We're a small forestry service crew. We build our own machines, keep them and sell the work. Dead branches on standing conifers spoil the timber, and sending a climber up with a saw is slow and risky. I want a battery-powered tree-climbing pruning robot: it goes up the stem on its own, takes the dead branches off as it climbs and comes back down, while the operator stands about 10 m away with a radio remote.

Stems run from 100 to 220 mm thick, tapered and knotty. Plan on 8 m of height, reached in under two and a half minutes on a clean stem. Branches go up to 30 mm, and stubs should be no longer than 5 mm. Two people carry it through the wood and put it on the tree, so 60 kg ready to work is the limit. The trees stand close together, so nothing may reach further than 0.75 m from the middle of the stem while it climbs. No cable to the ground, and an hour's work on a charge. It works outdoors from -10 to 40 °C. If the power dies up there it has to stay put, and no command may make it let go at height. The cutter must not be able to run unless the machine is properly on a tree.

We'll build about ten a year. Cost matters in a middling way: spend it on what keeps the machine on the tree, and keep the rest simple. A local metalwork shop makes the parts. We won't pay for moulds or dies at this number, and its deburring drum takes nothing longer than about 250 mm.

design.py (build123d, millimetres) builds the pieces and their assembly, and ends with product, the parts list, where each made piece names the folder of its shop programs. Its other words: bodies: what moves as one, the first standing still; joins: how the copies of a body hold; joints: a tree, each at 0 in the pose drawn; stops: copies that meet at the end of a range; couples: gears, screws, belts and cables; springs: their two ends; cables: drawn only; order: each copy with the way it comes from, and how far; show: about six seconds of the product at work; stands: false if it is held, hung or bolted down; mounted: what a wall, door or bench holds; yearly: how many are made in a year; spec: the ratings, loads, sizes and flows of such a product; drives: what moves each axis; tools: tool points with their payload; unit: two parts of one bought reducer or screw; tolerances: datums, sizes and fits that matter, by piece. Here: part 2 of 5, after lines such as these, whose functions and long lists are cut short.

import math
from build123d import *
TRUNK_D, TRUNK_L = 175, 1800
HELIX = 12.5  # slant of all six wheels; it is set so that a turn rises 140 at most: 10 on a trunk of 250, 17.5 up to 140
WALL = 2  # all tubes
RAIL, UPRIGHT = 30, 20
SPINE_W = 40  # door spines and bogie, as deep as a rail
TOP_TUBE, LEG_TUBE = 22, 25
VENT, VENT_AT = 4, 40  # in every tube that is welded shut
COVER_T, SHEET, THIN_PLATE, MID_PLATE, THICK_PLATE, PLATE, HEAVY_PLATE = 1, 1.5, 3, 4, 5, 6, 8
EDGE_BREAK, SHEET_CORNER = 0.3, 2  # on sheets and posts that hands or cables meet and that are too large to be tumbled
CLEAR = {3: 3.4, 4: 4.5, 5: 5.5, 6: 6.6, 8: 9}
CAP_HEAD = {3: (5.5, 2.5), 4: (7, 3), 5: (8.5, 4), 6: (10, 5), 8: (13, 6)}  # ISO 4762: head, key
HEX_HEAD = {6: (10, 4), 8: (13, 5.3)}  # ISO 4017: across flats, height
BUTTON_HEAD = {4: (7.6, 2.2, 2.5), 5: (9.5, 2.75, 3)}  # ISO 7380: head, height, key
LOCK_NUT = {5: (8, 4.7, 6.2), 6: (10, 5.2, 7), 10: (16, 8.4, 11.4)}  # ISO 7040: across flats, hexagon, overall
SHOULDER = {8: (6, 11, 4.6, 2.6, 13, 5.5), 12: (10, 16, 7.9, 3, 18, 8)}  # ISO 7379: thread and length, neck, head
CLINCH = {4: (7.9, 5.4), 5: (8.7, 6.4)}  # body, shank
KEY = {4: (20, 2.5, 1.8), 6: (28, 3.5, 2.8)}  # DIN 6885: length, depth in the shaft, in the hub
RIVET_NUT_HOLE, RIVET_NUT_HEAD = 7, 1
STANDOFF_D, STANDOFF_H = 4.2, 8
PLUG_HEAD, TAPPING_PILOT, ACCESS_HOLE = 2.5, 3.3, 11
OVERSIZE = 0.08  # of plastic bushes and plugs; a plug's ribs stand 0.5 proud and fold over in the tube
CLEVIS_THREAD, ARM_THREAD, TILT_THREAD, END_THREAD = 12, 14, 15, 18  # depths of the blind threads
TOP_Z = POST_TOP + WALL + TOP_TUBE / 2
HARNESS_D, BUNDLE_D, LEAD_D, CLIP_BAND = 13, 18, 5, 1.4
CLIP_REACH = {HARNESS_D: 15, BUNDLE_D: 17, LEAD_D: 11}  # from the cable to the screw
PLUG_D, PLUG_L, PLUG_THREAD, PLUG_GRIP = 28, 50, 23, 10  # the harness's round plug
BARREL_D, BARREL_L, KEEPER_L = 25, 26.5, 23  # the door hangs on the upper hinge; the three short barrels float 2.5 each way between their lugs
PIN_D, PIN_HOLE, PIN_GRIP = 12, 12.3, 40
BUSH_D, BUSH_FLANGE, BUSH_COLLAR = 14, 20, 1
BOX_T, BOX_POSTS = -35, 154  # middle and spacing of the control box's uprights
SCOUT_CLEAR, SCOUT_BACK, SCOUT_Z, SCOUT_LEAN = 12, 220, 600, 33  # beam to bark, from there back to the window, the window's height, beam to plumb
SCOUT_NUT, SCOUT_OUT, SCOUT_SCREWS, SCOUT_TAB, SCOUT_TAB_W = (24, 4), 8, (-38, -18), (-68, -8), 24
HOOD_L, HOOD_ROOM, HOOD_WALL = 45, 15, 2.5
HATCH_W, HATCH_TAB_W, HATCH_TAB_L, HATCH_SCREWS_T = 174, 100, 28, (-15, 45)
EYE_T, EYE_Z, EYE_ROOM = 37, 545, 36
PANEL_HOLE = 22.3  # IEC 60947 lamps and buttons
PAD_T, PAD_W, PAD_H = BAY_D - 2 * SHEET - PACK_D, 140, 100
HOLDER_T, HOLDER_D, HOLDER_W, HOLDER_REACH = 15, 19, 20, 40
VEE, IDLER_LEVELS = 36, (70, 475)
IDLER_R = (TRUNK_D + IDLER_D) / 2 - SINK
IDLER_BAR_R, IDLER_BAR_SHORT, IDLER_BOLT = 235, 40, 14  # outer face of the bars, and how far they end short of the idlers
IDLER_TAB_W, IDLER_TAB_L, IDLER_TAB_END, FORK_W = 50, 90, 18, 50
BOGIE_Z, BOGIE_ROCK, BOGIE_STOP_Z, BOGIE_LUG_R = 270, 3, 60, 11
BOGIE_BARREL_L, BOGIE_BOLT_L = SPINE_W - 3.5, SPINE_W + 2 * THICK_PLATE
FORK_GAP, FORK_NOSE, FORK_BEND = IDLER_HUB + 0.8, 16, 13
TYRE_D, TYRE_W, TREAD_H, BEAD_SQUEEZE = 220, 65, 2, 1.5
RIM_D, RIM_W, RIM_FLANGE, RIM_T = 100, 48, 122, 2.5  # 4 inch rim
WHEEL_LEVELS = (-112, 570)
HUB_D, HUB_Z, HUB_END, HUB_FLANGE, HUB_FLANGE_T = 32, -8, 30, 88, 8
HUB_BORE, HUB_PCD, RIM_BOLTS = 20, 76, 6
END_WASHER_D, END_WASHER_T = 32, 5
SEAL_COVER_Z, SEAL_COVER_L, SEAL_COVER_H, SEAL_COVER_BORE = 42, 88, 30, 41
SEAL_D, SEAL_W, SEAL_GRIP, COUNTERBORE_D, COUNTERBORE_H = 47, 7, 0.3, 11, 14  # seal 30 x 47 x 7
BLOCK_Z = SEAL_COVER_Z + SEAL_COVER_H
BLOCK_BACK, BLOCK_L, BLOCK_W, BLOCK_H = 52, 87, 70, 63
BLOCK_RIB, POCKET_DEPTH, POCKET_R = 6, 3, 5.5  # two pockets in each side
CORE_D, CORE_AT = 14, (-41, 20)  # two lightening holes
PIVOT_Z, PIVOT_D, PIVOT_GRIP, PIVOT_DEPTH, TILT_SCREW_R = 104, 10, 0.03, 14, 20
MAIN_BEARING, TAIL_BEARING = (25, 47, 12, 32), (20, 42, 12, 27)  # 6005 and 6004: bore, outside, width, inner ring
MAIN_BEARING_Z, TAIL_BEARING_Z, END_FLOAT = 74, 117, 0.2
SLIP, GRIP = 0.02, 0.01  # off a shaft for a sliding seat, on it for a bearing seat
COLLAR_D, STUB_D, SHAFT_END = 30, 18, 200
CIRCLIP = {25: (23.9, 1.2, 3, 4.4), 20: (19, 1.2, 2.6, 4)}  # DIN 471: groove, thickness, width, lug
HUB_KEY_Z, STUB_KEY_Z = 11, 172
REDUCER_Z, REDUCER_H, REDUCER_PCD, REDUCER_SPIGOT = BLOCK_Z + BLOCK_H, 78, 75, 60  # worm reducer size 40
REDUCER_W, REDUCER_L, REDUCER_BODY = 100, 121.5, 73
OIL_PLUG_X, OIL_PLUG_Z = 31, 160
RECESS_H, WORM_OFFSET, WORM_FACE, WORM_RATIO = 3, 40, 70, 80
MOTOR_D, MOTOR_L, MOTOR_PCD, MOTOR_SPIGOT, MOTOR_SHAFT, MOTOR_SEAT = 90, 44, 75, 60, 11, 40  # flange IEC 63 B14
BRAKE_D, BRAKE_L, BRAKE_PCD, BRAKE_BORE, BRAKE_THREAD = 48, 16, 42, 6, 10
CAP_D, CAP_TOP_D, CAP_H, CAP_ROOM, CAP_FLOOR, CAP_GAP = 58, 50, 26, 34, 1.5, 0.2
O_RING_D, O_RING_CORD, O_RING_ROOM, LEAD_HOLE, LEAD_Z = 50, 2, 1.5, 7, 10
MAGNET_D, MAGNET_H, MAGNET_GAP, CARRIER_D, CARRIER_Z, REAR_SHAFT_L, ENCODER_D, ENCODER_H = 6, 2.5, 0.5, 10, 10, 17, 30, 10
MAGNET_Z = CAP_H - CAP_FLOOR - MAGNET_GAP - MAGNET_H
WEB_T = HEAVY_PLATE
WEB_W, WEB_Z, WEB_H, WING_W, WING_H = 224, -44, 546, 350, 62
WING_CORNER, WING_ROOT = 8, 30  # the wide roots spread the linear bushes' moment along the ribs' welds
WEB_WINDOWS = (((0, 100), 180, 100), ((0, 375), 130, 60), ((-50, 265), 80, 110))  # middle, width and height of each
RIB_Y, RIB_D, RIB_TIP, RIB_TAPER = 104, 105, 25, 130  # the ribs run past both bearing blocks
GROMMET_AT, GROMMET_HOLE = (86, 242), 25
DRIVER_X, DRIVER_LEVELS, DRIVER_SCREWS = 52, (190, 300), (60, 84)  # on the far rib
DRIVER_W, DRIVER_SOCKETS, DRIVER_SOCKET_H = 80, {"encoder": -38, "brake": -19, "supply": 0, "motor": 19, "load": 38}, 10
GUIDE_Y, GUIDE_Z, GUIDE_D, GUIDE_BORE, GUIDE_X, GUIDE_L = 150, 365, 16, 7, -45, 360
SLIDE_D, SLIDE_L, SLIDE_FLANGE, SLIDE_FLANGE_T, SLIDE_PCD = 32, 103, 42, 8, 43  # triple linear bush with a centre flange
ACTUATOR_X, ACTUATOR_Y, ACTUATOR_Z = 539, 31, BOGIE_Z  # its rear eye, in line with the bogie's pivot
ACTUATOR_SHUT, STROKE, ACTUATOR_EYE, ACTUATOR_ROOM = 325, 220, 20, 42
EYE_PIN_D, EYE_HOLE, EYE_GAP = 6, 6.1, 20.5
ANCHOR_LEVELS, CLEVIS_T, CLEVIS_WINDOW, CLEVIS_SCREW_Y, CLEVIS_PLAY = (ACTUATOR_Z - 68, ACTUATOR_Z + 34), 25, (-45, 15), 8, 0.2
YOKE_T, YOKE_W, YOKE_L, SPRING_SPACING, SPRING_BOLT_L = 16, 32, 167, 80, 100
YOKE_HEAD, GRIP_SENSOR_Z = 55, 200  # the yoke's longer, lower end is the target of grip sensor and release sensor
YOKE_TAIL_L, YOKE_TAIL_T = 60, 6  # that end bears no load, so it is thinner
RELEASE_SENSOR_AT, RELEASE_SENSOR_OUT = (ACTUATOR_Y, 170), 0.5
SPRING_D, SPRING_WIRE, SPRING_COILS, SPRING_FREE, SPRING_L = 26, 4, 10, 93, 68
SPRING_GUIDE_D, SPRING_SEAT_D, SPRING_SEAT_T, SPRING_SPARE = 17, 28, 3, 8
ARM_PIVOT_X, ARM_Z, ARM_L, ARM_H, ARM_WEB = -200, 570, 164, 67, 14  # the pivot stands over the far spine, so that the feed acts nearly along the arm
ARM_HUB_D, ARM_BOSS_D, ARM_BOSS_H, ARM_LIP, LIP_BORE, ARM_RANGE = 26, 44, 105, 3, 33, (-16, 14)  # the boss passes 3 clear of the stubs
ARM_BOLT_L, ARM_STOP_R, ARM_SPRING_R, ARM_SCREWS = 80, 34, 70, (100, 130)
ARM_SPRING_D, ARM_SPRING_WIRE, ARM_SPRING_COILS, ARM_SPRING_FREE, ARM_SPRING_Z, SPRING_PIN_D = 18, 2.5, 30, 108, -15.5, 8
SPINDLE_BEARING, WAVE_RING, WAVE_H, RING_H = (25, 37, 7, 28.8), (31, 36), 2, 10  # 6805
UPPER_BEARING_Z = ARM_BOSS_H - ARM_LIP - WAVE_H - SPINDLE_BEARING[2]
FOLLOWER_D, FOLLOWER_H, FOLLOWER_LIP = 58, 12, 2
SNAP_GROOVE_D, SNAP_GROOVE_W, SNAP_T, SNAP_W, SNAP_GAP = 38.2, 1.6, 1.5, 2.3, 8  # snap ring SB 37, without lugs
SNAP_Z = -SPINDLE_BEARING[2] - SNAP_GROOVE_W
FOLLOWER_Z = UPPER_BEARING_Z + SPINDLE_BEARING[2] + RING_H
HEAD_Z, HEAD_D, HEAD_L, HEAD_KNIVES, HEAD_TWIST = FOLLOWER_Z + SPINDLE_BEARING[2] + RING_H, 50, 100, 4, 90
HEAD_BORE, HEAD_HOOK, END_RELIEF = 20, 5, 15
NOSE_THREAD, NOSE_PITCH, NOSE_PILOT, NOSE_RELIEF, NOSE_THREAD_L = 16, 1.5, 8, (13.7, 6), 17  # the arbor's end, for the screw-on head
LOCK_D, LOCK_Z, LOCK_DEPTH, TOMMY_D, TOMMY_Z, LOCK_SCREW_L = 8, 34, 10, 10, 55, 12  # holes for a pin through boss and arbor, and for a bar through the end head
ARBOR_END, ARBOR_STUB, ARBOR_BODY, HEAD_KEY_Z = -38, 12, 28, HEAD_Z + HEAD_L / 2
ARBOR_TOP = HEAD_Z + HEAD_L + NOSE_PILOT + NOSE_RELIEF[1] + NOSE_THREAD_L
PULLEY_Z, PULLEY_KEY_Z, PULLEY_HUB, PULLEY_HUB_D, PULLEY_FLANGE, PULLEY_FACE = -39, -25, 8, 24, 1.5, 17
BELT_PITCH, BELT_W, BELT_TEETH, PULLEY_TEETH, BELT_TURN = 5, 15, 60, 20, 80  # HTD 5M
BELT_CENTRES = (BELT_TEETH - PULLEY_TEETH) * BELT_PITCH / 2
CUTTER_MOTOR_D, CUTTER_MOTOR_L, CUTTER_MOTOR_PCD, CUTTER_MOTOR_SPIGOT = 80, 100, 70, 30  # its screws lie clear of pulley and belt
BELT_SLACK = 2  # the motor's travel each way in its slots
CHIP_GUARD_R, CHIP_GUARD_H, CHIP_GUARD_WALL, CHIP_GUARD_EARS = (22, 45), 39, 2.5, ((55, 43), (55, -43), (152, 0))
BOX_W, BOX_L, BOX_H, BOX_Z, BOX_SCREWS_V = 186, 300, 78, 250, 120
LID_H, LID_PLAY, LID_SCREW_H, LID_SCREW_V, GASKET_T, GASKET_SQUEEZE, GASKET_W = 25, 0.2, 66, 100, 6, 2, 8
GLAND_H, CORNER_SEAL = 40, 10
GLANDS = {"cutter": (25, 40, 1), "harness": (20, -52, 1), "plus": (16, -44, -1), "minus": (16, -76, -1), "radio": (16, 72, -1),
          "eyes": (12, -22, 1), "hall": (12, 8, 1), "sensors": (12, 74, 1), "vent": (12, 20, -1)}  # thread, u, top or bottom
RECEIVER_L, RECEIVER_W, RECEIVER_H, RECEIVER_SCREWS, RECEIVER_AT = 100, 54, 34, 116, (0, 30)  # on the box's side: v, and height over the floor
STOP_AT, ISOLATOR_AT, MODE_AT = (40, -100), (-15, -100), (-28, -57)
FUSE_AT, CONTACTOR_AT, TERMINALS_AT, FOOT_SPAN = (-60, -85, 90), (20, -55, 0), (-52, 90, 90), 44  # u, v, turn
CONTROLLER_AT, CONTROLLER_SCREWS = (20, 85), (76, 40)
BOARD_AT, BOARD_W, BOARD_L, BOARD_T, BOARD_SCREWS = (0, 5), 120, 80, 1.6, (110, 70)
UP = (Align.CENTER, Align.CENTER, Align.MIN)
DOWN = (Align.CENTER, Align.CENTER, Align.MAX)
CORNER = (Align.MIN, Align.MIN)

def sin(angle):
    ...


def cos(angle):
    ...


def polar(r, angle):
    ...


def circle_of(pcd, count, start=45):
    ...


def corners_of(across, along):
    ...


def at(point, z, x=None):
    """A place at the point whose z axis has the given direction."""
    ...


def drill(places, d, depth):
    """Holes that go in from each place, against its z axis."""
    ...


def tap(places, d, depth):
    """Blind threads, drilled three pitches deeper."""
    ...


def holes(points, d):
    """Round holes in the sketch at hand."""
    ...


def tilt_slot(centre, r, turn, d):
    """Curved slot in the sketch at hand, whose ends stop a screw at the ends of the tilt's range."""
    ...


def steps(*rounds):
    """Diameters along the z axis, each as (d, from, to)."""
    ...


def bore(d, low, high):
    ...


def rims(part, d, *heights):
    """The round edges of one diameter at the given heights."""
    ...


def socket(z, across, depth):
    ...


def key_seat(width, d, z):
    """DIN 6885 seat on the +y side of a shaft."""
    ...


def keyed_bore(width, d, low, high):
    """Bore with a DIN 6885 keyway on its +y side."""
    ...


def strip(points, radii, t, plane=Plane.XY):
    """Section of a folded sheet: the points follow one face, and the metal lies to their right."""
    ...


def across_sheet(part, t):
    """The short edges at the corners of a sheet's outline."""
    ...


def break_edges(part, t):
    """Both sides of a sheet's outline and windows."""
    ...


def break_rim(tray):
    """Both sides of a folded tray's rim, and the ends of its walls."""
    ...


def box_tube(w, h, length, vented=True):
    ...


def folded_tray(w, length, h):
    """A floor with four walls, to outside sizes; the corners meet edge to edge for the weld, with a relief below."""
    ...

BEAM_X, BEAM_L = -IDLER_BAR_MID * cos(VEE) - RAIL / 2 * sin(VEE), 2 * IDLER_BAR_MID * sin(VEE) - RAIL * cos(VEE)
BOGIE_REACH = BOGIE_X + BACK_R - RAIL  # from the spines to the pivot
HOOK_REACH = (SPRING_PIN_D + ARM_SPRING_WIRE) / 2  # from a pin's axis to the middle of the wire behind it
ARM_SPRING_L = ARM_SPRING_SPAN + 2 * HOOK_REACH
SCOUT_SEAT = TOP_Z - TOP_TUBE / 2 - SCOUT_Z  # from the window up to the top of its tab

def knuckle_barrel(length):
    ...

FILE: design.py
def make_battery_hatch(brushed=True):
    """Its two tabs reach over the top rail and under the bottom rail."""
    low, high, d = -RIVET_NUT_HEAD, TOP_Z + TOP_TUBE / 2 + RIVET_NUT_HEAD, -COVER_T
    middle = sum(HATCH_SCREWS_T) / 2
    with BuildPart() as hatch:
        section = strip([(HATCH_TAB_L, high), (d, high), (d, low), (HATCH_TAB_L, low)], SHEET, SHEET, Plane.YZ)
        extrude(section, amount=HATCH_W, both=True)
        with BuildSketch(Plane.XZ) as outline:
            with Locations((0, (low + high) / 2)):
                RectangleRounded(HATCH_W, high - low - 4 * SHEET, SHEET_CORNER)
                with Locations((middle, 0)):
                    Rectangle(HATCH_TAB_W, 2 * high)
        extrude(outline.sketch, amount=2 * HATCH_TAB_L, both=True, mode=Mode.INTERSECT)
        fillet(across_sheet(hatch, SHEET).group_by(Axis.Y)[-1], SHEET_CORNER)
        if brushed:
            break_edges(hatch, SHEET)
        drill([at((t, d - SHEET, EYE_Z), (0, -1, 0)) for t in (-EYE_T, EYE_T)], PANEL_HOLE, SHEET)
        drill([(t, TOP_TUBE / 2, high + SHEET) for t in HATCH_SCREWS_T], CLEAR[5] + 0.5, SHEET)
        drill([(t, RAIL / 2, low) for t in HATCH_SCREWS_T], CLEAR[5] + 0.5, SHEET)
    return hatch.part


def make_battery_holder():
    """A turn-button: with the door open, one thumb screw frees it, and the pack lifts out inward by its handle."""
    with BuildPart() as holder:
        with BuildSketch():
            SlotCenterPoint((0, HOLDER_REACH / 2), (0, 0), HOLDER_W)
            holes([(0, 0)], CLEAR[6])
        extrude(amount=MID_PLATE)
    return holder.part


def make_sensor_hood():
    """Holds the branch sensor at its lean and roofs its window, which is the origin; it is open below, and its cheeks hold the front nut.
    It turns on the rear screw to set the beam's distance from the bark."""
    inside, floor, beam = SCOUT_NUT[0] + 0.4, -SCOUT_OUT - MID_PLATE, Rot(0, SCOUT_LEAN, 0)
    pivot, swing = SCOUT_SCREWS
    with BuildPart() as hood:
        with BuildSketch(Plane(beam).offset(floor)):
            with Locations((-HOOD_WALL / 2, 0)):
                RectangleRounded(2 * HOOD_ROOM + HOOD_WALL, inside + 2 * HOOD_WALL, 2)
        extrude(amount=HOOD_L - floor)
        with BuildSketch(Plane.XY.offset(SCOUT_SEAT)):  # foot
            with Locations((pivot - 7, 0)):
                RectangleRounded(20 - pivot, SCOUT_TAB_W, 4, align=(Align.MIN, Align.CENTER))
            holes([(pivot, 0)], CLEAR[5])
            tilt_slot((pivot, 0), swing - pivot, 0, 5)
        extrude(amount=MID_PLATE)
        with Locations(beam * Pos(-HOOD_ROOM, 0, -SCOUT_OUT)):
            Box(3 * HOOD_ROOM, inside, 2 * HOOD_L, align=(Align.MIN, Align.CENTER, Align.MIN), mode=Mode.SUBTRACT)
        drill([beam], 18.4, -floor)
    return hood.part


def make_battery_pad():
    with BuildPart() as pad:
        with BuildSketch():
            RectangleRounded(PAD_W, PAD_H, 8)
        extrude(amount=PAD_T)
    return pad.part


# ---- Bogie: TIG-welded aluminium, left bare

def make_idler_bar():
    return box_tube(SPINE_W, RAIL, IDLER_LEVELS[1] - IDLER_LEVELS[0] - 2 * IDLER_BAR_SHORT, vented=False)


def make_idler_tab():
    """The idler's tilt axis is the origin."""
    with BuildPart() as tab:
        with BuildSketch():
            with Locations((0, IDLER_TAB_L / 2 - IDLER_TAB_END)):
                RectangleRounded(IDLER_TAB_W, IDLER_TAB_L, 5)
            for turn in (-HELIX, 180 - HELIX):
                tilt_slot((0, 0), IDLER_BOLT, turn, 6)
        extrude(amount=HEAVY_PLATE)
    return tab.part


def make_bogie_beam():
    with BuildPart() as beam:
        with Locations((0, 0, -BEAM_L / 2 - RAIL)):
            add(box_tube(RAIL, SPINE_W, BEAM_L + 2 * RAIL, vented=False))
        for way in (1, -1):  # mitres against the idler bars
            split(bisect_by=Plane(origin=(0, 0, way * BEAM_L / 2), z_dir=(-sin(VEE), 0, -way * cos(VEE))))
        drill([at((0, SPINE_W / 2, 0), (0, 1, 0))], VENT, WALL)
    return beam.part


def make_bogie_barrel():
    return knuckle_barrel(BOGIE_BARREL_L)


def make_bogie_stop():
    """Stands on the beam and meets a spine at the end of the rock; the pivot is the origin."""
    nose = (BOGIE_STOP_Z * sin(BOGIE_ROCK) - BOGIE_REACH) / cos(BOGIE_ROCK)
    foot, heel, toe = SPINE_W / 2, BARREL_D / 2 + 4, BARREL_D / 2 + RAIL - 4
    with BuildPart() as stop:
        with BuildSketch():
            Polygon((heel, foot), (toe, foot), (toe, foot + 8), (nose + 12, BOGIE_STOP_Z), (nose, BOGIE_STOP_Z), (nose, BOGIE_STOP_Z - 10), (heel, foot + 8), align=None)
        extrude(amount=PLATE)
    return stop.part


FORK_BACK, FORK_SIDE = IDLER_BAR_R - IDLER_R - MID_PLATE / 2, (FORK_GAP + MID_PLATE) / 2
FORK_LINE = [(-FORK_NOSE, 0, -FORK_SIDE), (FORK_BACK, 0, -FORK_SIDE), (FORK_BACK, 0, FORK_SIDE), (-FORK_NOSE, 0, FORK_SIDE)]


def make_idler_fork():
    with BuildPart() as fork:
        with BuildLine() as path:
            FilletPolyline(*FORK_LINE, radius=FORK_BEND)
        with BuildSketch(Plane.YZ.shift_origin((0, 0, -FORK_SIDE)).offset(-FORK_NOSE)):
            Rectangle(FORK_W, MID_PLATE)
        sweep(path=path.wire())
        drill([(0, 0, FORK_GAP)], PIN_HOLE, 2 * FORK_GAP)
        drill([at((FORK_BACK + MID_PLATE / 2, y, 0), (1, 0, 0)) for y in (-IDLER_BOLT, IDLER_BOLT)], CLEAR[6], MID_PLATE)
    return fork.part


# ---- Control box

def feet_of(u, v, turn):
    return [(u + way * FOOT_SPAN / 2 * cos(turn), v + way * FOOT_SPAN / 2 * sin(turn)) for way in (-1, 1)]


BOX_MOUNTS = corners_of(BOX_POSTS, 2 * BOX_SCREWS_V)
UNIT_MOUNTS = [*feet_of(*FUSE_AT), *feet_of(*CONTACTOR_AT), *feet_of(*TERMINALS_AT),
               *[(CONTROLLER_AT[0] + u, CONTROLLER_AT[1] + v) for u, v in corners_of(*CONTROLLER_SCREWS)]]
BOARD_MOUNTS = [(BOARD_AT[0] + u, BOARD_AT[1] + v) for u, v in corners_of(*BOARD_SCREWS)]
LID_MOUNTS = [at((way * BOX_W / 2, v, LID_SCREW_H), (way, 0, 0)) for way in (-1, 1) for v in (-LID_SCREW_V, LID_SCREW_V)]
GLAND_MOUNTS = {name: at((u, way * BOX_L / 2, GLAND_H), (0, way, 0), (0, 0, 1)) for name, (_, u, way) in GLANDS.items()}
RECEIVER_MOUNT = at((BOX_W / 2, *RECEIVER_AT), (1, 0, 0), (0, 1, 0))
RECEIVER_MOUNTS = [RECEIVER_MOUNT * Pos(way * RECEIVER_SCREWS / 2, 0) for way in (-1, 1)]
LID_TOP = BOX_H + GASKET_T - GASKET_SQUEEZE + SHEET


def make_control_tray(brushed=True):
    with BuildPart() as tray:
        add(folded_tray(BOX_W, BOX_L, BOX_H))
        if brushed:
            break_rim(tray)
        for points, d in ((BOX_MOUNTS, CLINCH[5][1]), (UNIT_MOUNTS, CLINCH[4][1]), (BOARD_MOUNTS, STANDOFF_D), ((STOP_AT, ISOLATOR_AT, MODE_AT), PANEL_HOLE)):
            drill([(u, v, SHEET) for u, v in points], d, SHEET)
        drill(LID_MOUNTS + RECEIVER_MOUNTS, CLINCH[4][1], SHEET)
        for name, place in GLAND_MOUNTS.items():
            drill([place], GLANDS[name][0] + 0.3, SHEET)
    return tray.part


def make_corner_seal():
    """Sealant that fills a bend relief of the tray; the floor's corner is the origin."""
    with BuildPart() as seal:
        with Locations((0, 0, SHEET / 2)):
            Box(CORNER_SEAL, CORNER_SEAL, CORNER_SEAL, align=(Align.MIN, Align.MIN, Align.MIN))
        with Locations((BOX_W / 2, BOX_L / 2)):
            add(folded_tray(BOX_W, BOX_L, BOX_H), mode=Mode.SUBTRACT)
        with Locations((SHEET / 2, SHEET / 2)):
            Box(BOX_W, BOX_L, BOX_H, align=(Align.MIN, Align.MIN, Align.MIN), mode=Mode.INTERSECT)
    return seal.solids().sort_by(SortBy.VOLUME)[-1]


def make_control_lid(brushed=True):
    grow = 2 * (LID_PLAY + SHEET)
    with BuildPart() as lid:
        add(folded_tray(BOX_W + grow, BOX_L + grow, LID_H))
        if brushed:
            break_rim(lid)
        places = [at((way * (BOX_W + grow) / 2, v, LID_TOP - LID_SCREW_H), (way, 0, 0)) for way in (-1, 1) for v in (-LID_SCREW_V, LID_SCREW_V)]
        drill(places, CLEAR[4] + 0.5, SHEET)
    return lid.part


def make_lid_gasket():
    with BuildPart() as gasket:
        with BuildSketch():
            RectangleRounded(BOX_W, BOX_L, 2)
            RectangleRounded(BOX_W - 2 * GASKET_W, BOX_L - 2 * GASKET_W, 4, mode=Mode.SUBTRACT)
        extrude(amount=GASKET_T)
    return gasket.part


def make_control_board():
    """Its status lamp is for service, with the lid off."""
    with BuildPart() as board:
        with BuildSketch():
            Rectangle(BOARD_W, BOARD_L)
            holes(corners_of(*BOARD_SCREWS), 3.2)
        extrude(amount=BOARD_T)
    return board.part


# ---- Carriage and clamp

PIVOTS = [(way * PIVOT_Z * sin(HELIX), z + way * PIVOT_Z * cos(HELIX)) for way, z in zip((1, -1), WHEEL_LEVELS)]
SPRING_LEVELS = (ACTUATOR_Z - SPRING_SPACING / 2, ACTUATOR_Z + SPRING_SPACING / 2)


def make_carriage_web(brushed=True):
    with BuildPart() as web:
        with BuildSketch() as outline:
            with Locations((0, WEB_Z)):
                Rectangle(WEB_W, WEB_H, align=(Align.CENTER, Align.MIN))
            with Locations((0, GUIDE_Z)):
                Rectangle(WING_W, WING_H)
            fillet(outline.vertices().filter_by(lambda v: WEB_Z + 1 < v.Y < WEB_Z + WEB_H - 1 and abs(v.X) < WING_W / 2 - 1), WING_ROOT)
            fillet(outline.vertices().filter_by(lambda v: abs(v.X) > WING_W / 2 - 1), WING_CORNER)
            fillet(outline.vertices().filter_by(lambda v: not WEB_Z + 1 < v.Y < WEB_Z + WEB_H - 1), 3)
            for middle, width, height in WEB_WINDOWS:
                with Locations(middle):
                    RectangleRounded(width, height, 20, mode=Mode.SUBTRACT)
            holes([(ACTUATOR_Y, ACTUATOR_Z)], ACTUATOR_ROOM)
            holes([(ACTUATOR_Y, z) for z in SPRING_LEVELS], BUSH_D)
            holes([(ACTUATOR_Y, GRIP_SENSOR_Z)], 12)  # M12 x 1
            holes([RELEASE_SENSOR_AT], 18)  # M18 x 1
            for y in (-GUIDE_Y, GUIDE_Y):
                holes([(y, GUIDE_Z)], SLIDE_D + 0.4)
                holes([(y + u, GUIDE_Z + v) for u, v in circle_of(SLIDE_PCD, 4)], 5)
            holes(PIVOTS, PIVOT_D + 0.03)
            for pivot in PIVOTS:
                for turn in (90 - HELIX, 270 - HELIX):
                    tilt_slot(pivot, TILT_SCREW_R, turn, 8)
        extrude(amount=WEB_T)
        if brushed:
            break_edges(web, WEB_T)
    return web.part


def rib_outline():
    low, high = WEB_Z + 1, WEB_Z + WEB_H - 1
    with BuildSketch() as outline:
        Polygon((0, low), (RIB_TIP, low), (RIB_D, low + RIB_TAPER), (RIB_D, high - RIB_TAPER), (RIB_TIP, high), (0, high), align=None)
        fillet(outline.vertices().filter_by(lambda v: v.X > 1), 10)
    return outline.sketch


def make_near_rib(brushed=True):
    with BuildPart() as rib:
        with BuildSketch():
            add(rib_outline())
            holes([GROMMET_AT], GROMMET_HOLE)
        extrude(amount=THIN_PLATE)
        if brushed:
            break_edges(rib, THIN_PLATE)
    return rib.part


def make_far_rib(brushed=True):
    with BuildPart() as rib:
        with BuildSketch():
            add(rib_outline())
            holes([(DRIVER_X + u, z + v) for z in DRIVER_LEVELS for u, v in corners_of(*DRIVER_SCREWS)], CLEAR[4])
            holes([(DRIVER_X, z) for z in DRIVER_LEVELS], 50)
        extrude(amount=THIN_PLATE)
        if brushed:
            break_edges(rib, THIN_PLATE)
    return rib.part


def make_yoke():
    """The face that takes the spring bolts lies on z = 0."""
    with BuildPart() as yoke:
        with Locations((-YOKE_HEAD, 0)):
            Box(YOKE_L, YOKE_W, YOKE_T, align=(Align.MIN, Align.CENTER, Align.MAX))
        with Locations((YOKE_L - YOKE_HEAD, 0, -YOKE_T)):
            Box(YOKE_TAIL_L, YOKE_W, YOKE_T - YOKE_TAIL_T, align=(Align.MAX, Align.CENTER, Align.MIN), mode=Mode.SUBTRACT)
        bore(EYE_GAP, -YOKE_T, 0)
        drill([at((0, YOKE_W / 2, ACTUATOR_EYE / 2 - YOKE_T), (0, 1, 0))], EYE_HOLE, YOKE_W)
        drill([(-SPRING_SPACING / 2, 0, 0), (SPRING_SPACING / 2, 0, 0)], SHOULDER[PIN_D][0], YOKE_T)
    return yoke.part


CLEVIS_ENDS = (ANCHOR_LEVELS[0] + PLATE - ACTUATOR_Z, ANCHOR_LEVELS[1] - CLEVIS_PLAY - ACTUATOR_Z)
EYE_PIN_GRIP = YOKE_W + 0.5


def make_clevis():
    """Its window takes the actuator's rear eye."""
    low, high = CLEVIS_ENDS
    with BuildPart() as clevis:
        with Locations((0, 0, low)):
            Box(CLEVIS_T, YOKE_W, high - low, align=UP)
        with BuildSketch(Plane.YZ):
            with Locations((0, sum(CLEVIS_WINDOW) / 2)):
                RectangleRounded(EYE_GAP, CLEVIS_WINDOW[1] - CLEVIS_WINDOW[0], 5.5)
        extrude(amount=CLEVIS_T, both=True, mode=Mode.SUBTRACT)
        drill([at((0, YOKE_W / 2, 0), (0, 1, 0))], EYE_HOLE, YOKE_W)
        tap([at((0, y, z), (0, 0, z)) for y in (-CLEVIS_SCREW_Y, CLEVIS_SCREW_Y) for z in CLEVIS_ENDS], 6, CLEVIS_THREAD)
    return clevis.part


def make_eye_pin():
    with BuildPart() as pin:  # groove for a DIN 6799 5 clip
        steps((10, 0, 2), (EYE_PIN_D, -EYE_PIN_GRIP, 0), (5, -EYE_PIN_GRIP - 0.75, -EYE_PIN_GRIP), (EYE_PIN_D, -EYE_PIN_GRIP - 3, -EYE_PIN_GRIP - 0.75))
        chamfer(rims(pin, EYE_PIN_D, -EYE_PIN_GRIP - 3) + rims(pin, 10, 2), 0.5)
    return pin.part


def make_spring_guide():
    """Its end meets the load washer before the spring is solid."""
    end = SPRING_SPARE - SPRING_L
    with BuildPart() as guide:
        steps((SPRING_SEAT_D, 0, SPRING_SEAT_T), (SPRING_GUIDE_D, end, 0))
        bore(PIN_D + 0.2, end, SPRING_SEAT_T)
        chamfer(rims(guide, SPRING_GUIDE_D, end), 0.5)
    return guide.part


def coil(d, wire, length):
    with BuildPart() as spring:
        steps((d, 0, length))
        bore(d - 2 * wire, 0, length)
    return spring.part


def make_clamp_spring():
    return coil(SPRING_D, SPRING_WIRE, SPRING_L)


# ---- Wheel unit

RIM_SCREWS = circle_of(HUB_PCD, RIM_BOLTS, 180 / RIM_BOLTS)
BRAKE_SCREWS = circle_of(BRAKE_PCD, 3, 0)


def make_rim_half():
    """Two of them squeeze the tyre's beads."""
    r, h = RIM_D / 2, RIM_W / 2
    with BuildPart() as rim:
        section = strip([(RIM_FLANGE / 2, h), (r, h), (r, 0), (HUB_D / 2 + 0.15, 0)], [RIM_T, 2 * RIM_T], RIM_T, Plane.XZ)
        revolve(section, Axis.Z)
        drill([(x, y, RIM_T) for x, y in RIM_SCREWS], CLEAR[6], RIM_T)
    return rim.part


def make_wheel_hub():
    with BuildPart() as hub:
        steps((HUB_D, HUB_Z, HUB_END), (HUB_FLANGE, RIM_T, RIM_T + HUB_FLANGE_T))
        bore(HUB_BORE, HUB_Z, HUB_END)
        chamfer(rims(hub, HUB_D, HUB_Z, HUB_END) + rims(hub, HUB_BORE, HUB_Z, HUB_END) + rims(hub, HUB_FLANGE, RIM_T, RIM_T + HUB_FLANGE_T), 0.5)
        keyed_bore(6, HUB_BORE, HUB_Z, HUB_END)
        drill([(x, y, RIM_T + HUB_FLANGE_T) for x, y in RIM_SCREWS], 6, HUB_FLANGE_T)
    return hub.part


def make_wheel_shaft():
    """Seats for a 6005 and a 6004 with DIN 471 grooves, a 30 mm seal track and two DIN 6885 keys."""
    (big, _, big_w, _), (small, _, small_w, _) = MAIN_BEARING, TAIL_BEARING
    start, first, second = HUB_Z + 1, MAIN_BEARING_Z + big_w, TAIL_BEARING_Z + small_w
    with BuildPart() as shaft:
        steps((HUB_BORE - SLIP, start, HUB_END), (COLLAR_D, HUB_END, MAIN_BEARING_Z), (big + GRIP, MAIN_BEARING_Z, first),
              (CIRCLIP[big][0], first, first + 1.3), (big - SLIP, first + 1.3, TAIL_BEARING_Z), (small + GRIP, TAIL_BEARING_Z, second),
              (CIRCLIP[small][0], second, second + 1.3), (small - SLIP, second + 1.3, REDUCER_Z - 1), (STUB_D - SLIP, REDUCER_Z - 1, SHAFT_END))
        chamfer(rims(shaft, HUB_BORE - SLIP, start) + rims(shaft, COLLAR_D, HUB_END) + rims(shaft, STUB_D - SLIP, SHAFT_END), 0.8)
        chamfer(rims(shaft, small - SLIP, REDUCER_Z - 1) + rims(shaft, big - SLIP, TAIL_BEARING_Z), 0.5)
        key_seat(6, HUB_BORE, HUB_KEY_Z)
        key_seat(6, STUB_D, STUB_KEY_Z)
        tap([at((0, 0, start), (0, 0, -1))], 8, END_THREAD)
    return shaft.part


def make_end_washer():
    with BuildPart() as washer:
        steps((END_WASHER_D, 0, END_WASHER_T))
        bore(CLEAR[8], 0, END_WASHER_T)
        chamfer(rims(washer, END_WASHER_D, END_WASHER_T), 1)
    return washer.part


def make_seal_cover():
    """Its spigot closes the main bearing's seat; the wheel's side lies on z = 0."""
    top = MAIN_BEARING_Z - SEAL_COVER_Z - END_FLOAT
    with BuildPart() as cover:
        with BuildSketch():
            RectangleRounded(SEAL_COVER_L, BLOCK_W, 6)
        extrude(amount=SEAL_COVER_H)
        steps((MAIN_BEARING[1] - 0.06, SEAL_COVER_H, top))
        bore(SEAL_COVER_BORE, 0, top)
        bore(SEAL_D, 0, SEAL_W)
        chamfer(rims(cover, SEAL_D, 0), 0.5)
        screws = [at((x, y, 0), (0, 0, -1)) for x, y in circle_of(REDUCER_PCD, 4)]
        drill(screws, CLEAR[6], SEAL_COVER_H)
        drill(screws, COUNTERBORE_D, COUNTERBORE_H)
    return cover.part


def make_bearing_block():
    """The 6005 locates the shaft, and the 6004 slides in and floats; the screw circle is that of a size 40 worm reducer, which the shaft centres."""
    shoulder = MAIN_BEARING_Z + MAIN_BEARING[2] - BLOCK_Z

    def on_back(z):
        return at((-BLOCK_BACK, 0, z - BLOCK_Z), (-1, 0, 0))
    with BuildPart() as block:
        with Locations((-BLOCK_BACK, 0)):
            Box(BLOCK_L, BLOCK_W, BLOCK_H, align=(Align.MIN, Align.CENTER, Align.MIN))
        bore(TAIL_BEARING[1], 0, BLOCK_H)
        bore(MAIN_BEARING[1], 0, shoulder)
        bore(REDUCER_SPIGOT + 1, BLOCK_H - RECESS_H, BLOCK_H)
        chamfer(rims(block, MAIN_BEARING[1], 0) + rims(block, TAIL_BEARING[1], shoulder), 0.5)
        drill([(x, y, BLOCK_H) for x, y in circle_of(REDUCER_PCD, 4)], CLEAR[6], BLOCK_H)
        drill([(CORE_AT[0], way * CORE_AT[1], BLOCK_H) for way in (1, -1)], CORE_D, BLOCK_H)
        for way in (1, -1):
            with BuildSketch(Plane(origin=(BLOCK_L / 2 - BLOCK_BACK, way * BLOCK_W / 2, BLOCK_H / 2), x_dir=(1, 0, 0), z_dir=(0, way, 0))):
                with GridLocations((BLOCK_L - BLOCK_RIB) / 2, 0, 2, 1):
                    RectangleRounded((BLOCK_L - 3 * BLOCK_RIB) / 2, BLOCK_H - 2 * BLOCK_RIB, POCKET_R)
            extrude(amount=-POCKET_DEPTH, mode=Mode.SUBTRACT)
        drill([on_back(PIVOT_Z)], PIVOT_D - PIVOT_GRIP, PIVOT_DEPTH)
        drill([on_back(PIVOT_Z)], PIVOT_D - 0.2, PIVOT_DEPTH + 2)
        tap([on_back(PIVOT_Z - TILT_SCREW_R), on_back(PIVOT_Z + TILT_SCREW_R)], 8, TILT_THREAD)
    return block.part

def make_brake_cover():
    """Its shoulder clamps the brake, and its rim squeezes an O-ring on the motor's back; the encoder reads through its thin floor."""
    neck = BRAKE_L + 3
    with BuildPart() as cover:
        steps((CAP_D, CAP_GAP, neck), (CAP_TOP_D, neck, CAP_H))
        chamfer(rims(cover, CAP_D, neck) + rims(cover, CAP_TOP_D, CAP_H), 0.5)
        for d, top in ((O_RING_D + 2 * O_RING_CORD, O_RING_ROOM), (BRAKE_D + 0.4, BRAKE_L), (CAP_ROOM, CAP_H - CAP_FLOOR)):
            bore(d, 0, top)
        chamfer(rims(cover, BRAKE_D + 0.4, O_RING_ROOM), 0.3)
        drill([(x, y, CAP_H) for x, y in BRAKE_SCREWS], CLEAR[3], CAP_H - BRAKE_L)
        drill([at((-CAP_D / 2, 0, LEAD_Z), (-1, 0, 0))], LEAD_HOLE, CAP_D / 2)
    return cover.part


# ---- Cutter

def make_cutter_arm():
    """The boss takes two 6805 bearings from below; a wave spring under its lip preloads them against the motor plate."""
    with BuildPart() as arm:
        with BuildSketch() as outline:
            Circle(ARM_HUB_D / 2)
            Rectangle(ARM_L, ARM_WEB, align=(Align.MIN, Align.CENTER))
            with Locations((ARM_L, 0)):
                Circle(ARM_BOSS_D / 2)
            fillet(outline.vertices().filter_by(lambda v: abs(v.Y) > 1), 12)
            holes([(0, 0)], BUSH_D)
        extrude(amount=ARM_H)
        with Locations((ARM_L, 0)):
            Cylinder(ARM_BOSS_D / 2, ARM_BOSS_H, align=UP)
        drill([(ARM_L, 0, ARM_BOSS_H)], LIP_BORE, ARM_BOSS_H)
        drill([at((ARM_L, 0, 0), (0, 0, -1))], SPINDLE_BEARING[1], ARM_BOSS_H - ARM_LIP)
        chamfer(rims(arm, SPINDLE_BEARING[1], 0) + rims(arm, BUSH_D, 0, ARM_H), 0.5)
        tap([at((x, 0, 0), (0, 0, -1)) for x in (ARM_SPRING_R, *ARM_SCREWS)], 6, ARM_THREAD)
        tap([(ARM_STOP_R, 0, ARM_H)], 6, ARM_THREAD)
        drill([at((ARM_L + ARM_BOSS_D / 2, 0, LOCK_Z), (1, 0, 0))], LOCK_D, ARM_BOSS_D + LOCK_DEPTH)  # for the pin that locks the spindle
    return arm.part


PLATE_SCREWS = [polar(ARM_L - x, 180 - BELT_TURN) for x in ARM_SCREWS]


def make_motor_plate():
    """x runs from the spindle to the motor."""
    with BuildPart() as plate:
        with BuildSketch():
            Polygon((0, -12), CHIP_GUARD_EARS[1], (BELT_CENTRES, -36), CHIP_GUARD_EARS[2], (BELT_CENTRES, 36), PLATE_SCREWS[0], (-12, 0), align=None)
            offset(amount=9)
            Circle(ARM_BOSS_D / 2)
            with Locations((BELT_CENTRES, 0)):
                Circle(CHIP_GUARD_R[1])
                SlotCenterToCenter(2 * BELT_SLACK, CUTTER_MOTOR_SPIGOT + 0.4, mode=Mode.SUBTRACT)
                with Locations(*circle_of(CUTTER_MOTOR_PCD, 4)):
                    SlotCenterToCenter(2 * BELT_SLACK, CLEAR[5], mode=Mode.SUBTRACT)
            holes([(0, 0)], LIP_BORE)
            holes(PLATE_SCREWS, CLEAR[6])
            holes(CHIP_GUARD_EARS, 4)
        extrude(amount=THICK_PLATE)
    return plate.part


def make_arbor():
    """Seats for three 6805 bearings and a cutter head of 20 bore with a DIN 6885 keyway; the end head screws on by M16 x 1.5, right-handed, and clamps the stack.
    It is tightened to 30 N m by a bar, against a pin through boss and arbor; then its two set screws go down into the thread's relief, so that it can't run off.
    With heads and pulley it is balanced to G 2.5; its first bending mode lies over 160 Hz, against 100 Hz at full speed."""
    d, width, (neck, neck_l) = SPINDLE_BEARING[0], SPINDLE_BEARING[2], NOSE_RELIEF
    collar, seats_end, pilot = PULLEY_Z + PULLEY_HUB + PULLEY_FACE + 2 * PULLEY_FLANGE, FOLLOWER_Z + width, HEAD_Z + HEAD_L + NOSE_PILOT
    with BuildPart() as arbor:
        steps((ARBOR_STUB - SLIP, ARBOR_END, collar), (d - SLIP, collar, -1), (d + GRIP, -1, width), (ARBOR_BODY, width, UPPER_BEARING_Z),
              (d + GRIP, UPPER_BEARING_Z, seats_end), (d - SLIP, seats_end, HEAD_Z - 2), (HEAD_BORE - SLIP, HEAD_Z - 2, pilot),
              (neck, pilot, pilot + neck_l), (NOSE_THREAD, pilot + neck_l, ARBOR_TOP))
        chamfer(rims(arbor, ARBOR_STUB - SLIP, ARBOR_END) + rims(arbor, d - SLIP, collar, HEAD_Z - 2) + rims(arbor, HEAD_BORE - SLIP, pilot), 0.8)
        chamfer(rims(arbor, NOSE_THREAD, ARBOR_TOP), 1)
        key_seat(4, ARBOR_STUB, PULLEY_KEY_Z)
        key_seat(6, HEAD_BORE, HEAD_KEY_Z)
        drill([at((0, ARBOR_BODY / 2, LOCK_Z), (0, 1, 0))], LOCK_D, ARBOR_BODY)
    return arbor.part


def make_spacer_ring():
    with BuildPart() as ring:
        steps((ARBOR_BODY, 0, RING_H))
        bore(SPINDLE_BEARING[0] + 0.1, 0, RING_H)
        chamfer(ring.edges().filter_by(GeomType.CIRCLE), 0.2)
    return ring.part


def make_bark_follower():
    """Runs free on a 6805 and keeps the knives off the bark; the bearing's upper face lies on z = 0.
    The bark drags it onto its lip on the way up, and onto a snap ring SB 37 under the bearing on the way down."""
    low = FOLLOWER_LIP - FOLLOWER_H
    with BuildPart() as ring:
        steps((FOLLOWER_D, low, FOLLOWER_LIP))
        bore(LIP_BORE, low, FOLLOWER_LIP)
        bore(SPINDLE_BEARING[1] - SLIP, low, 0)
        bore(SNAP_GROOVE_D, SNAP_Z, SNAP_Z + SNAP_GROOVE_W)
        chamfer(rims(ring, FOLLOWER_D, low, FOLLOWER_LIP), 3)
        chamfer(rims(ring, SPINDLE_BEARING[1] - SLIP, low), 0.5)
    return ring.part


def belt_hull(r1, r2):
    lean = math.degrees(math.acos((r1 - r2) / BELT_CENTRES))
    (x1, y1), (x2, y2) = polar(r1, lean), polar(r2, lean)
    with BuildSketch() as hull:
        with BuildLine():
            ThreePointArc((x1, y1), (-r1, 0), (x1, -y1))
            Line((x1, -y1), (BELT_CENTRES + x2, -y2))
            ThreePointArc((BELT_CENTRES + x2, -y2), (BELT_CENTRES + r2, 0), (BELT_CENTRES + x2, y2))
            Line((BELT_CENTRES + x2, y2), (x1, y1))
        make_face()
    return hull.sketch


def make_chip_guard():
    with BuildPart() as guard:
        extrude(belt_hull(*CHIP_GUARD_R), amount=CHIP_GUARD_H, dir=(0, 0, -1))
        fillet(guard.edges().group_by(Axis.Z)[0], 3)
        with BuildSketch():
            for x, y in CHIP_GUARD_EARS:
                SlotCenterPoint((x - (0 if y else 5), y * 0.87), (x, y), 13)
        extrude(amount=-MID_PLATE)
        extrude(belt_hull(*[r - CHIP_GUARD_WALL for r in CHIP_GUARD_R]), amount=CHIP_GUARD_H - CHIP_GUARD_WALL, dir=(0, 0, -1), mode=Mode.SUBTRACT)
        drill(CHIP_GUARD_EARS, CLEAR[4] + 0.3, MID_PLATE)
        drill([(BELT_CENTRES / 3, 0, 0)], 6, CHIP_GUARD_H)  # drain
    return guard.part


def make_arm_spring():
    with BuildPart() as spring:
        add(coil(ARM_SPRING_D, ARM_SPRING_WIRE, ARM_SPRING_L))
        drill([at((0, ARM_SPRING_D / 2, z), (0, 1, 0)) for z in (HOOK_REACH, ARM_SPRING_L - HOOK_REACH)], SPRING_PIN_D, ARM_SPRING_D)
    return spring.part


# ---- Standard parts

def make_cap_screw(d, length):
    head, key = CAP_HEAD[d]
    with BuildPart() as screw:
        steps((head, 0, d), (d, -length, 0))
        chamfer(rims(screw, head, d) + rims(screw, d, -length), 0.1 * min(d, 6))
        socket(d, key, 0.55 * d)
    return screw.part


def make_hex_screw(d, length):
    across, height = HEX_HEAD[d]
    with BuildPart() as screw:
        with BuildSketch():
            RegularPolygon(across / 2, 6, major_radius=False)
        extrude(amount=height)
        steps((d, -length, 0))
        chamfer(rims(screw, d, -length), 0.6)
    return screw.part


def domed_head(d, height):
    with BuildSketch(Plane.XZ) as section:
        with BuildLine():
            Polyline((0.22 * d, height), (0, height), (0, 0), (d / 2, 0), (d / 2, 0.15 * height))
            RadiusArc((d / 2, 0.15 * height), (0.22 * d, height), -0.6 * d)
        make_face()
    return section.sketch


def make_button_screw(d, length):
    head, height, key = BUTTON_HEAD[d]
    with BuildPart() as screw:
        revolve(domed_head(head, height), Axis.Z)
        steps((d, -length, 0))
        chamfer(rims(screw, d, -length), 0.12 * d)
        socket(height, key, 0.6 * height)
    return screw.part


def make_tapping_screw():
    with BuildPart() as screw:
        steps((8, 0, 3.4), (4.2, -9.6, 0))
        fillet(rims(screw, 8, 3.4), 1.5)
        with Locations((0, 0, -9.6)):
            Cone(0.4, 2.1, 3.4, align=DOWN)
        with Locations((0, 0, 3.4)):
            Box(4, 1, 3, mode=Mode.SUBTRACT)
            Box(1, 4, 3, mode=Mode.SUBTRACT)
    return screw.part


def make_set_screw(d, length):
    with BuildPart() as screw:
        steps((d, -length, 0))
        chamfer(rims(screw, d, -length), 0.15 * d)
        socket(0, d / 2, 0.6 * d)
    return screw.part


def make_shoulder_screw(d, length):
    """The end of the shoulder lies on z = 0."""
    thread, thread_l, neck, neck_l, head, head_h = SHOULDER[d]
    with BuildPart() as screw:
        steps((head, length, length + head_h), (d - SLIP, 0, length), (neck, -neck_l, 0), (thread, -thread_l, -neck_l))
        chamfer(rims(screw, head, length + head_h) + rims(screw, thread, -thread_l), 0.6)
        socket(length + head_h, d / 2, 0.6 * head_h)
    return screw.part


def make_nut(d, across, height, overall=0):
    with BuildPart() as nut:
        with BuildSketch():
            RegularPolygon(across / 2, 6, major_radius=False)
        extrude(amount=height)
        if overall:  # the nylon insert's collar
            steps((0.94 * across, height, overall))
            fillet(rims(nut, 0.94 * across, overall), 0.1 * d)
        bore(d, 0, max(height, overall))
    return nut.part


def make_lock_nut(d):
    return make_nut(d, *LOCK_NUT[d])


def make_ring(inside, outside, height):
    with BuildPart() as ring:
        steps((outside, 0, height))
        bore(inside, 0, height)
    return ring.part


def make_clinch_nut(d):
    body, shank = CLINCH[d]
    with BuildPart() as nut:
        steps((body, 0, 2), (shank, -0.9, 0))
        bore(d, -0.9, 2)
    return nut.part


def make_rivet_nut():
    with BuildPart() as nut:
        steps((10, 0, RIVET_NUT_HEAD), (RIVET_NUT_HOLE - 0.05, -11.9, 0))
        bore(5, -11.9, RIVET_NUT_HEAD)
    return nut.part


def make_dowel():
    with BuildPart() as dowel:
        steps((PIVOT_D, 0, PIVOT_DEPTH + WEB_T))
        chamfer(dowel.edges().filter_by(GeomType.CIRCLE), 1)
    return dowel.part


def make_key(width):
    """Lies on y = 0 and runs along z."""
    with BuildPart() as key:
        with BuildSketch(Plane.ZX):
            SlotOverall(KEY[width][0], width)
        extrude(amount=width)
    return key.part


def make_circlip(d):
    groove, thickness, width, lug = CIRCLIP[d]
    with BuildPart() as ring:
        with BuildSketch():
            with Locations((0, 0.2 * width)):
                Circle(groove / 2 + 0.8 * width)
            Rectangle(11, groove / 2 + lug, align=(Align.CENTER, Align.MAX))
            Circle(groove / 2 + lug, mode=Mode.INTERSECT)
            holes([(0, 0)], groove)
            Rectangle(3.4, d, align=(Align.CENTER, Align.MAX), mode=Mode.SUBTRACT)
        extrude(amount=thickness)
    return ring.part


def make_snap_ring():
    with BuildPart() as ring:
        with BuildSketch():
            Circle(SNAP_GROOVE_D / 2)
            holes([(0, 0)], SNAP_GROOVE_D - 2 * SNAP_W)
            Rectangle(SNAP_GAP, SNAP_GROOVE_D, align=(Align.CENTER, Align.MAX), mode=Mode.SUBTRACT)
        extrude(amount=SNAP_T)
    return ring.part


def make_e_clip():
    with BuildPart() as clip:
        with BuildSketch():
            Circle(5.5)
            holes([(0, 0)], 5)
            Polygon((0, -2.05), (2, -2.05), (6, -3.5), (6, 3.5), (2, 2.05), (0, 2.05), align=None, mode=Mode.SUBTRACT)
        extrude(amount=0.7)
    return clip.part


def make_inner_ring(bearing):
    return make_ring(bearing[0], bearing[3], bearing[2])


def make_outer_ring(bearing):
    _, outside, width, inner = bearing
    with BuildPart() as ring:
        add(make_ring(inner + 0.1, outside, width))
        bore(0.85 * outside, 0, 0.3)  # the seals lie back from the faces
        bore(0.85 * outside, width - 0.3, width)
    return ring.part


def make_shaft_seal():
    with BuildPart() as seal:
        add(make_ring(COLLAR_D, SEAL_D + SEAL_GRIP, SEAL_W))
        with BuildSketch(Plane.XY.offset(2.5)):
            Circle(SEAL_D / 2 - 2)
            holes([(0, 0)], COLLAR_D + 5)
        extrude(amount=SEAL_W, mode=Mode.SUBTRACT)
    return seal.part


def make_bush(length):
    with BuildPart() as bush:
        steps((BUSH_FLANGE, 0, BUSH_COLLAR), (BUSH_D + OVERSIZE, BUSH_COLLAR - length, 0))
        bore(PIN_D + 0.05, BUSH_COLLAR - length, BUSH_COLLAR)
    return bush.part


def make_round_plug(d):
    with BuildPart() as plug:
        steps((d, 0, PLUG_HEAD), (d - 2 * WALL - 1, -12, 0), *[(d - 2 * WALL + OVERSIZE, z, z + 1) for z in (-10, -7, -4)])
        fillet(rims(plug, d, PLUG_HEAD), 1.5)
        bore(d - 2 * WALL - 4, -12, 0)
    return plug.part


def make_square_plug(w, h):
    with BuildPart() as plug:
        Box(w, h, PLUG_HEAD, align=UP)
        chamfer(plug.edges().group_by(Axis.Z)[-1], 1)
        Box(w - 2 * WALL + OVERSIZE, h - 2 * WALL + OVERSIZE, 12, align=DOWN)
        Box(w - 2 * WALL - 4, h - 2 * WALL - 4, 12, align=DOWN, mode=Mode.SUBTRACT)
    return plug.part


def make_grommet():
    with BuildPart() as grommet:
        steps((GROMMET_HOLE + 6, -2, 0), (GROMMET_HOLE, 0, THIN_PLATE), (GROMMET_HOLE + 6, THIN_PLATE, THIN_PLATE + 2))
        fillet(rims(grommet, GROMMET_HOLE + 6, -2, THIN_PLATE + 2), 1.2)
        bore(GROMMET_HOLE - 6, -2, THIN_PLATE + 2)
    return grommet.part


def make_o_ring():
    with BuildPart() as ring:
        Torus((O_RING_D + O_RING_CORD) / 2, O_RING_CORD / 2)
    return ring.part


def make_lead_seal():
    with BuildPart() as seal:
        steps((LEAD_HOLE + 3, 0, 2), (LEAD_HOLE + 0.7, -4, 0))
        bore(4, -4, 2)
    return seal.part


def make_hole_plug():
    with BuildPart() as plug:
        steps((LOCK_D + 3, 0, 1.5), (LOCK_D + 0.7, -5, 0))
        bore(LOCK_D / 2, -5, 0)
    return plug.part


def make_p_clip(d):
    r, reach = d / 2 + CLIP_BAND, CLIP_REACH[d]
    with BuildPart() as clip:
        with BuildSketch(Plane.XZ):
            Rectangle(reach + 6, 2 * CLIP_BAND, align=CORNER)
            with Locations((0, r)):
                Circle(r)
            holes([(0, r)], d + 0.2)
        extrude(amount=6, both=True)
        drill([(reach, 0, 2 * CLIP_BAND)], 5.3, 2 * CLIP_BAND)
    return clip.part


def make_thumb_screw():
    with BuildPart() as screw:
        steps((6, -12, 0), (12, 0, 10), (24, 10, 15))
        chamfer(rims(screw, 24, 10, 15) + rims(screw, 6, -12), 0.6)
    return screw.part


def make_gland(d):
    across, top = d + 4, d + 10
    with BuildPart() as gland:
        with BuildSketch():
            RegularPolygon(across / 2, 6, major_radius=False)
        extrude(amount=3.5)
        steps((d, -8, 5.5), (across, 5.5, top))
        fillet(rims(gland, across, top), 0.2 * d)
        bore(0.72 * d, -8, top)
    return gland.part


def make_vent_plug():
    with BuildPart() as vent:
        with BuildSketch():
            RegularPolygon(8.5, 6, major_radius=False)
        extrude(amount=6)
        steps((12, -8, 0))
        bore(6, -8, 3)
    return vent.part


def make_power_plug(d, length, thread_d):
    """Its coupling nut seats on z = 0."""
    with BuildPart() as plug:
        steps((d, 0, 18), (d - 4, 18, length))
        chamfer(rims(plug, d - 4, length), 2)
        bore(thread_d, 0, PLUG_GRIP + 1)
    return plug.part


# ---- Bought units

def make_trunk():
    with BuildPart() as trunk:
        steps((TRUNK_D, 0, TRUNK_L))
    return trunk.part


TYRE_MIDDLE, TYRE_TALL = (TYRE_D + RIM_D) / 4, (TYRE_D - RIM_D) / 2


def make_tyre():
    """Casing and foam core are drawn as one."""
    r, beads = 0.47 * TYRE_TALL, RIM_W + 2 * BEAD_SQUEEZE
    with BuildPart() as tyre:
        with BuildSketch(Plane.XZ) as section:
            with Locations((TYRE_MIDDLE, 0)):
                RectangleRounded(TYRE_TALL, TYRE_W, r)
            with Locations((RIM_D / 2 - BEAD_SQUEEZE, 0)):
                RectangleRounded(18, beads, RIM_T + BEAD_SQUEEZE, align=(Align.MIN, Align.CENTER))
            with Locations((RIM_D / 2 + 4, beads), (RIM_D / 2 + 4, -beads)):
                Rectangle(16, beads, mode=Mode.SUBTRACT)  # room for the rim's flanges
            for way in (-1, 1):
                for turn in (7, 25, 43):  # tread grooves
                    with Locations((TYRE_D / 2 - r + r * cos(turn), way * (TYRE_W / 2 - r + r * sin(turn)))):
                        Rectangle(2 * TREAD_H, 2.5, rotation=way * turn, mode=Mode.SUBTRACT)
        revolve(section.sketch, Axis.Z)
    return tyre.part


WORM_Z = REDUCER_Z + REDUCER_BODY / 2
WORM = Pos(WORM_FACE, -WORM_OFFSET, WORM_Z) * Rot(0, 90, 0)  # on the motor's flange, z away from the reducer
OIL_PLUG = at((OIL_PLUG_X, REDUCER_W / 2, OIL_PLUG_Z), (0, 1, 0))


def make_reducer_case():
    top, boss = REDUCER_Z + REDUCER_H, (REDUCER_H - REDUCER_BODY) / 2
    with BuildPart() as case:
        with BuildSketch(Plane.XY.offset(REDUCER_Z)):
            with Locations((0, (REDUCER_W - REDUCER_L) / 2)):
                RectangleRounded(REDUCER_W, REDUCER_L, 12)
        extrude(amount=REDUCER_BODY)
        with Locations(*[(0, REDUCER_W / 2 - REDUCER_L, WORM_Z + z) for z in (-24, -12, 0, 12, 24)]):  # cooling grooves
            Box(REDUCER_W + 2, 10, 5, mode=Mode.SUBTRACT)
        steps((REDUCER_SPIGOT, REDUCER_Z - boss, REDUCER_Z + REDUCER_BODY + boss))
        with Locations(WORM):
            Cylinder(32, 25, align=DOWN)
            Cylinder(MOTOR_D / 2, 10, align=DOWN)
        bore(30.4, REDUCER_Z - boss, top)
        bore(65, WORM_Z - 10, WORM_Z + 10)
        for d, depth in ((MOTOR_SPIGOT + 0.06, 3), (21, 34), (16, 112)):
            drill([WORM], d, depth)
        drill([WORM * Pos(x, y) for x, y in circle_of(MOTOR_PCD, 4)], 5, 10)
        drill([OIL_PLUG], 12, 8)
        drill([at((x, y, REDUCER_Z), (0, 0, -1)) for x, y in circle_of(REDUCER_PCD, 4)], 6, 14)
    return case.part


def make_oil_plug():
    with BuildPart() as plug:
        with BuildSketch(Plane.XY.offset(2)):
            RegularPolygon(8.5, 6, major_radius=False)
        extrude(amount=6)
        steps((12, -8, 2))
    return plug.part


def make_reducer_wheel():
    top = REDUCER_Z + (REDUCER_BODY + REDUCER_H) / 2
    with BuildPart() as wheel:
        steps((30.3, REDUCER_Z, top), (64, WORM_Z - 9.8, WORM_Z + 9.8))
        keyed_bore(6, STUB_D, REDUCER_Z, top)
    return wheel.part


def make_reducer_worm():
    with BuildPart() as worm:
        steps((20.9, -33.8, -3.5), (15, -111.8, -33.8))
        bore(MOTOR_SHAFT + SLIP, -25, -3.5)
        with Locations((0, 0, -25)):
            Box(4, MOTOR_SHAFT / 2 + KEY[4][2], 23, align=(Align.CENTER, Align.MIN, Align.MIN), mode=Mode.SUBTRACT)
    return worm.part


def motor_case(d, length, spigot, shaft, outlet):
    """Flange on z = 0, the leads' outlet at -x; the back takes a brake."""
    with BuildPart() as case:
        steps((d, 0, 8), (d - 3, 8, length - 8), (d, length - 8, length), (spigot, -2.5, 0))
        chamfer(rims(case, d, length), 1)
        with Locations(at((4 - d / 2, 0, length / 2), (-1, 0, 0))):
            Cylinder(outlet / 2, 12, align=UP)
        bore(d - 30, 12, length - 12)
        bore(shaft + 0.1, -2.5, 12)
        bore(BRAKE_BORE + 0.1, 12, length)
        drill([(x, y, length) for x, y in BRAKE_SCREWS], 3, BRAKE_THREAD + 1)
    return case.part


def make_wheel_motor():
    screws = [(x, y, MOTOR_L) for x, y in circle_of(MOTOR_PCD, 4)]
    with BuildPart() as case:
        add(motor_case(MOTOR_D, MOTOR_L, MOTOR_SPIGOT, MOTOR_SHAFT, 14))
        drill(screws, CLEAR[5], MOTOR_L)
        drill(screws, CAP_HEAD[5][0] + 1, MOTOR_L - MOTOR_SEAT)
    return case.part


def rear_shaft(length):
    """From the rotor out through the motor's back, with the brake's key."""
    steps((BRAKE_BORE, length - 12.2, length + REAR_SHAFT_L))
    with Locations((0, BRAKE_BORE / 2, length + 4.5)):
        Box(2, 1.6, 7)


def make_wheel_rotor():
    with BuildPart() as rotor:
        steps((MOTOR_SHAFT, -25, 12.2), (MOTOR_D - 31, 12.2, MOTOR_L - 12.2))
        rear_shaft(MOTOR_L)
        with Locations((0, MOTOR_SHAFT / 2 - KEY[4][1], -14.5)):
            add(make_key(4))
    return rotor.part


def make_brake_body():
    with BuildPart() as body:
        steps((BRAKE_D - 1, 4.1, 6.6), (BRAKE_D, 6.6, BRAKE_L))  # armature, coil
        with Locations(*BRAKE_SCREWS):
            Cylinder(2.3, 5, align=UP)
        bore(11.5, 0, BRAKE_L)
        drill([(x, y, BRAKE_L) for x, y in BRAKE_SCREWS], 3.2, BRAKE_L)
    return body.part


def make_brake_disc():
    with BuildPart() as disc:
        steps((BRAKE_PCD - 7, 0.05, 4.05), (10.5, 0.05, 8))
        bore(BRAKE_BORE + SLIP, 0, 8)
        Box(2, BRAKE_BORE / 2 + 1, 8, align=(Align.CENTER, Align.MIN, Align.MIN), mode=Mode.SUBTRACT)
    return disc.part


def make_magnet_carrier():
    """Aluminium, so that the magnet stands 5 clear of the steel shaft and of the brake's coil."""
    top = MAGNET_Z + MAGNET_H
    with BuildPart() as carrier:
        steps((CARRIER_D, CARRIER_Z, top))
        bore(BRAKE_BORE + 0.04, CARRIER_Z, REAR_SHAFT_L)
        bore(MAGNET_D, MAGNET_Z, top)
    return carrier.part


def make_encoder_magnet():
    with BuildPart() as magnet:
        steps((MAGNET_D, 0, MAGNET_H))
    return magnet.part


def make_encoder():
    with BuildPart() as encoder:
        steps((CAP_TOP_D, 0, SHEET), (ENCODER_D, SHEET, ENCODER_H))
        fillet(rims(encoder, ENCODER_D, ENCODER_H), 2)
        drill([(x, y, SHEET) for x, y in BRAKE_SCREWS], CLEAR[3], SHEET)
    return encoder.part


def finned_unit(w, length, h):
    with BuildPart() as unit:
        with BuildSketch():
            RectangleRounded(w, length, 4)
        extrude(amount=h)
        with Locations((0, 0, h)):
            with GridLocations(9, 0, int(w / 9) - 1, 1):
                Box(5, length, 10, mode=Mode.SUBTRACT)
    return unit.part


def make_wheel_driver():
    with BuildPart() as driver:
        add(finned_unit(DRIVER_W, 100, 30))
        with Locations(*[at((DRIVER_W / 2, y, DRIVER_SOCKET_H), (1, 0, 0)) for y in DRIVER_SOCKETS.values()]):
            Cylinder(7, 10, align=UP)  # keyed sockets with their plugs
        drill([at((x, y, 0), (0, 0, -1)) for x, y in corners_of(*DRIVER_SCREWS)], 4, 9)
    return driver.part


def make_linear_bush():
    with BuildPart() as bush:
        with BuildSketch():
            RectangleRounded(SLIDE_FLANGE, SLIDE_FLANGE, 5)
            holes(circle_of(SLIDE_PCD, 4), CLEAR[5])
        extrude(amount=SLIDE_FLANGE_T)
        steps((SLIDE_D, (SLIDE_FLANGE_T - SLIDE_L) / 2, (SLIDE_FLANGE_T + SLIDE_L) / 2))
        bore(GUIDE_D + 0.04, -SLIDE_L, SLIDE_L)
    return bush.part


def make_guide_rod():
    with BuildPart() as rod:
        steps((GUIDE_D, 0, GUIDE_L))
        chamfer(rod.edges().filter_by(GeomType.CIRCLE), 1)
        bore(GUIDE_BORE, 0, GUIDE_L)
        drill([(0, 0, GUIDE_L)], 8, 20)
    return rod.part
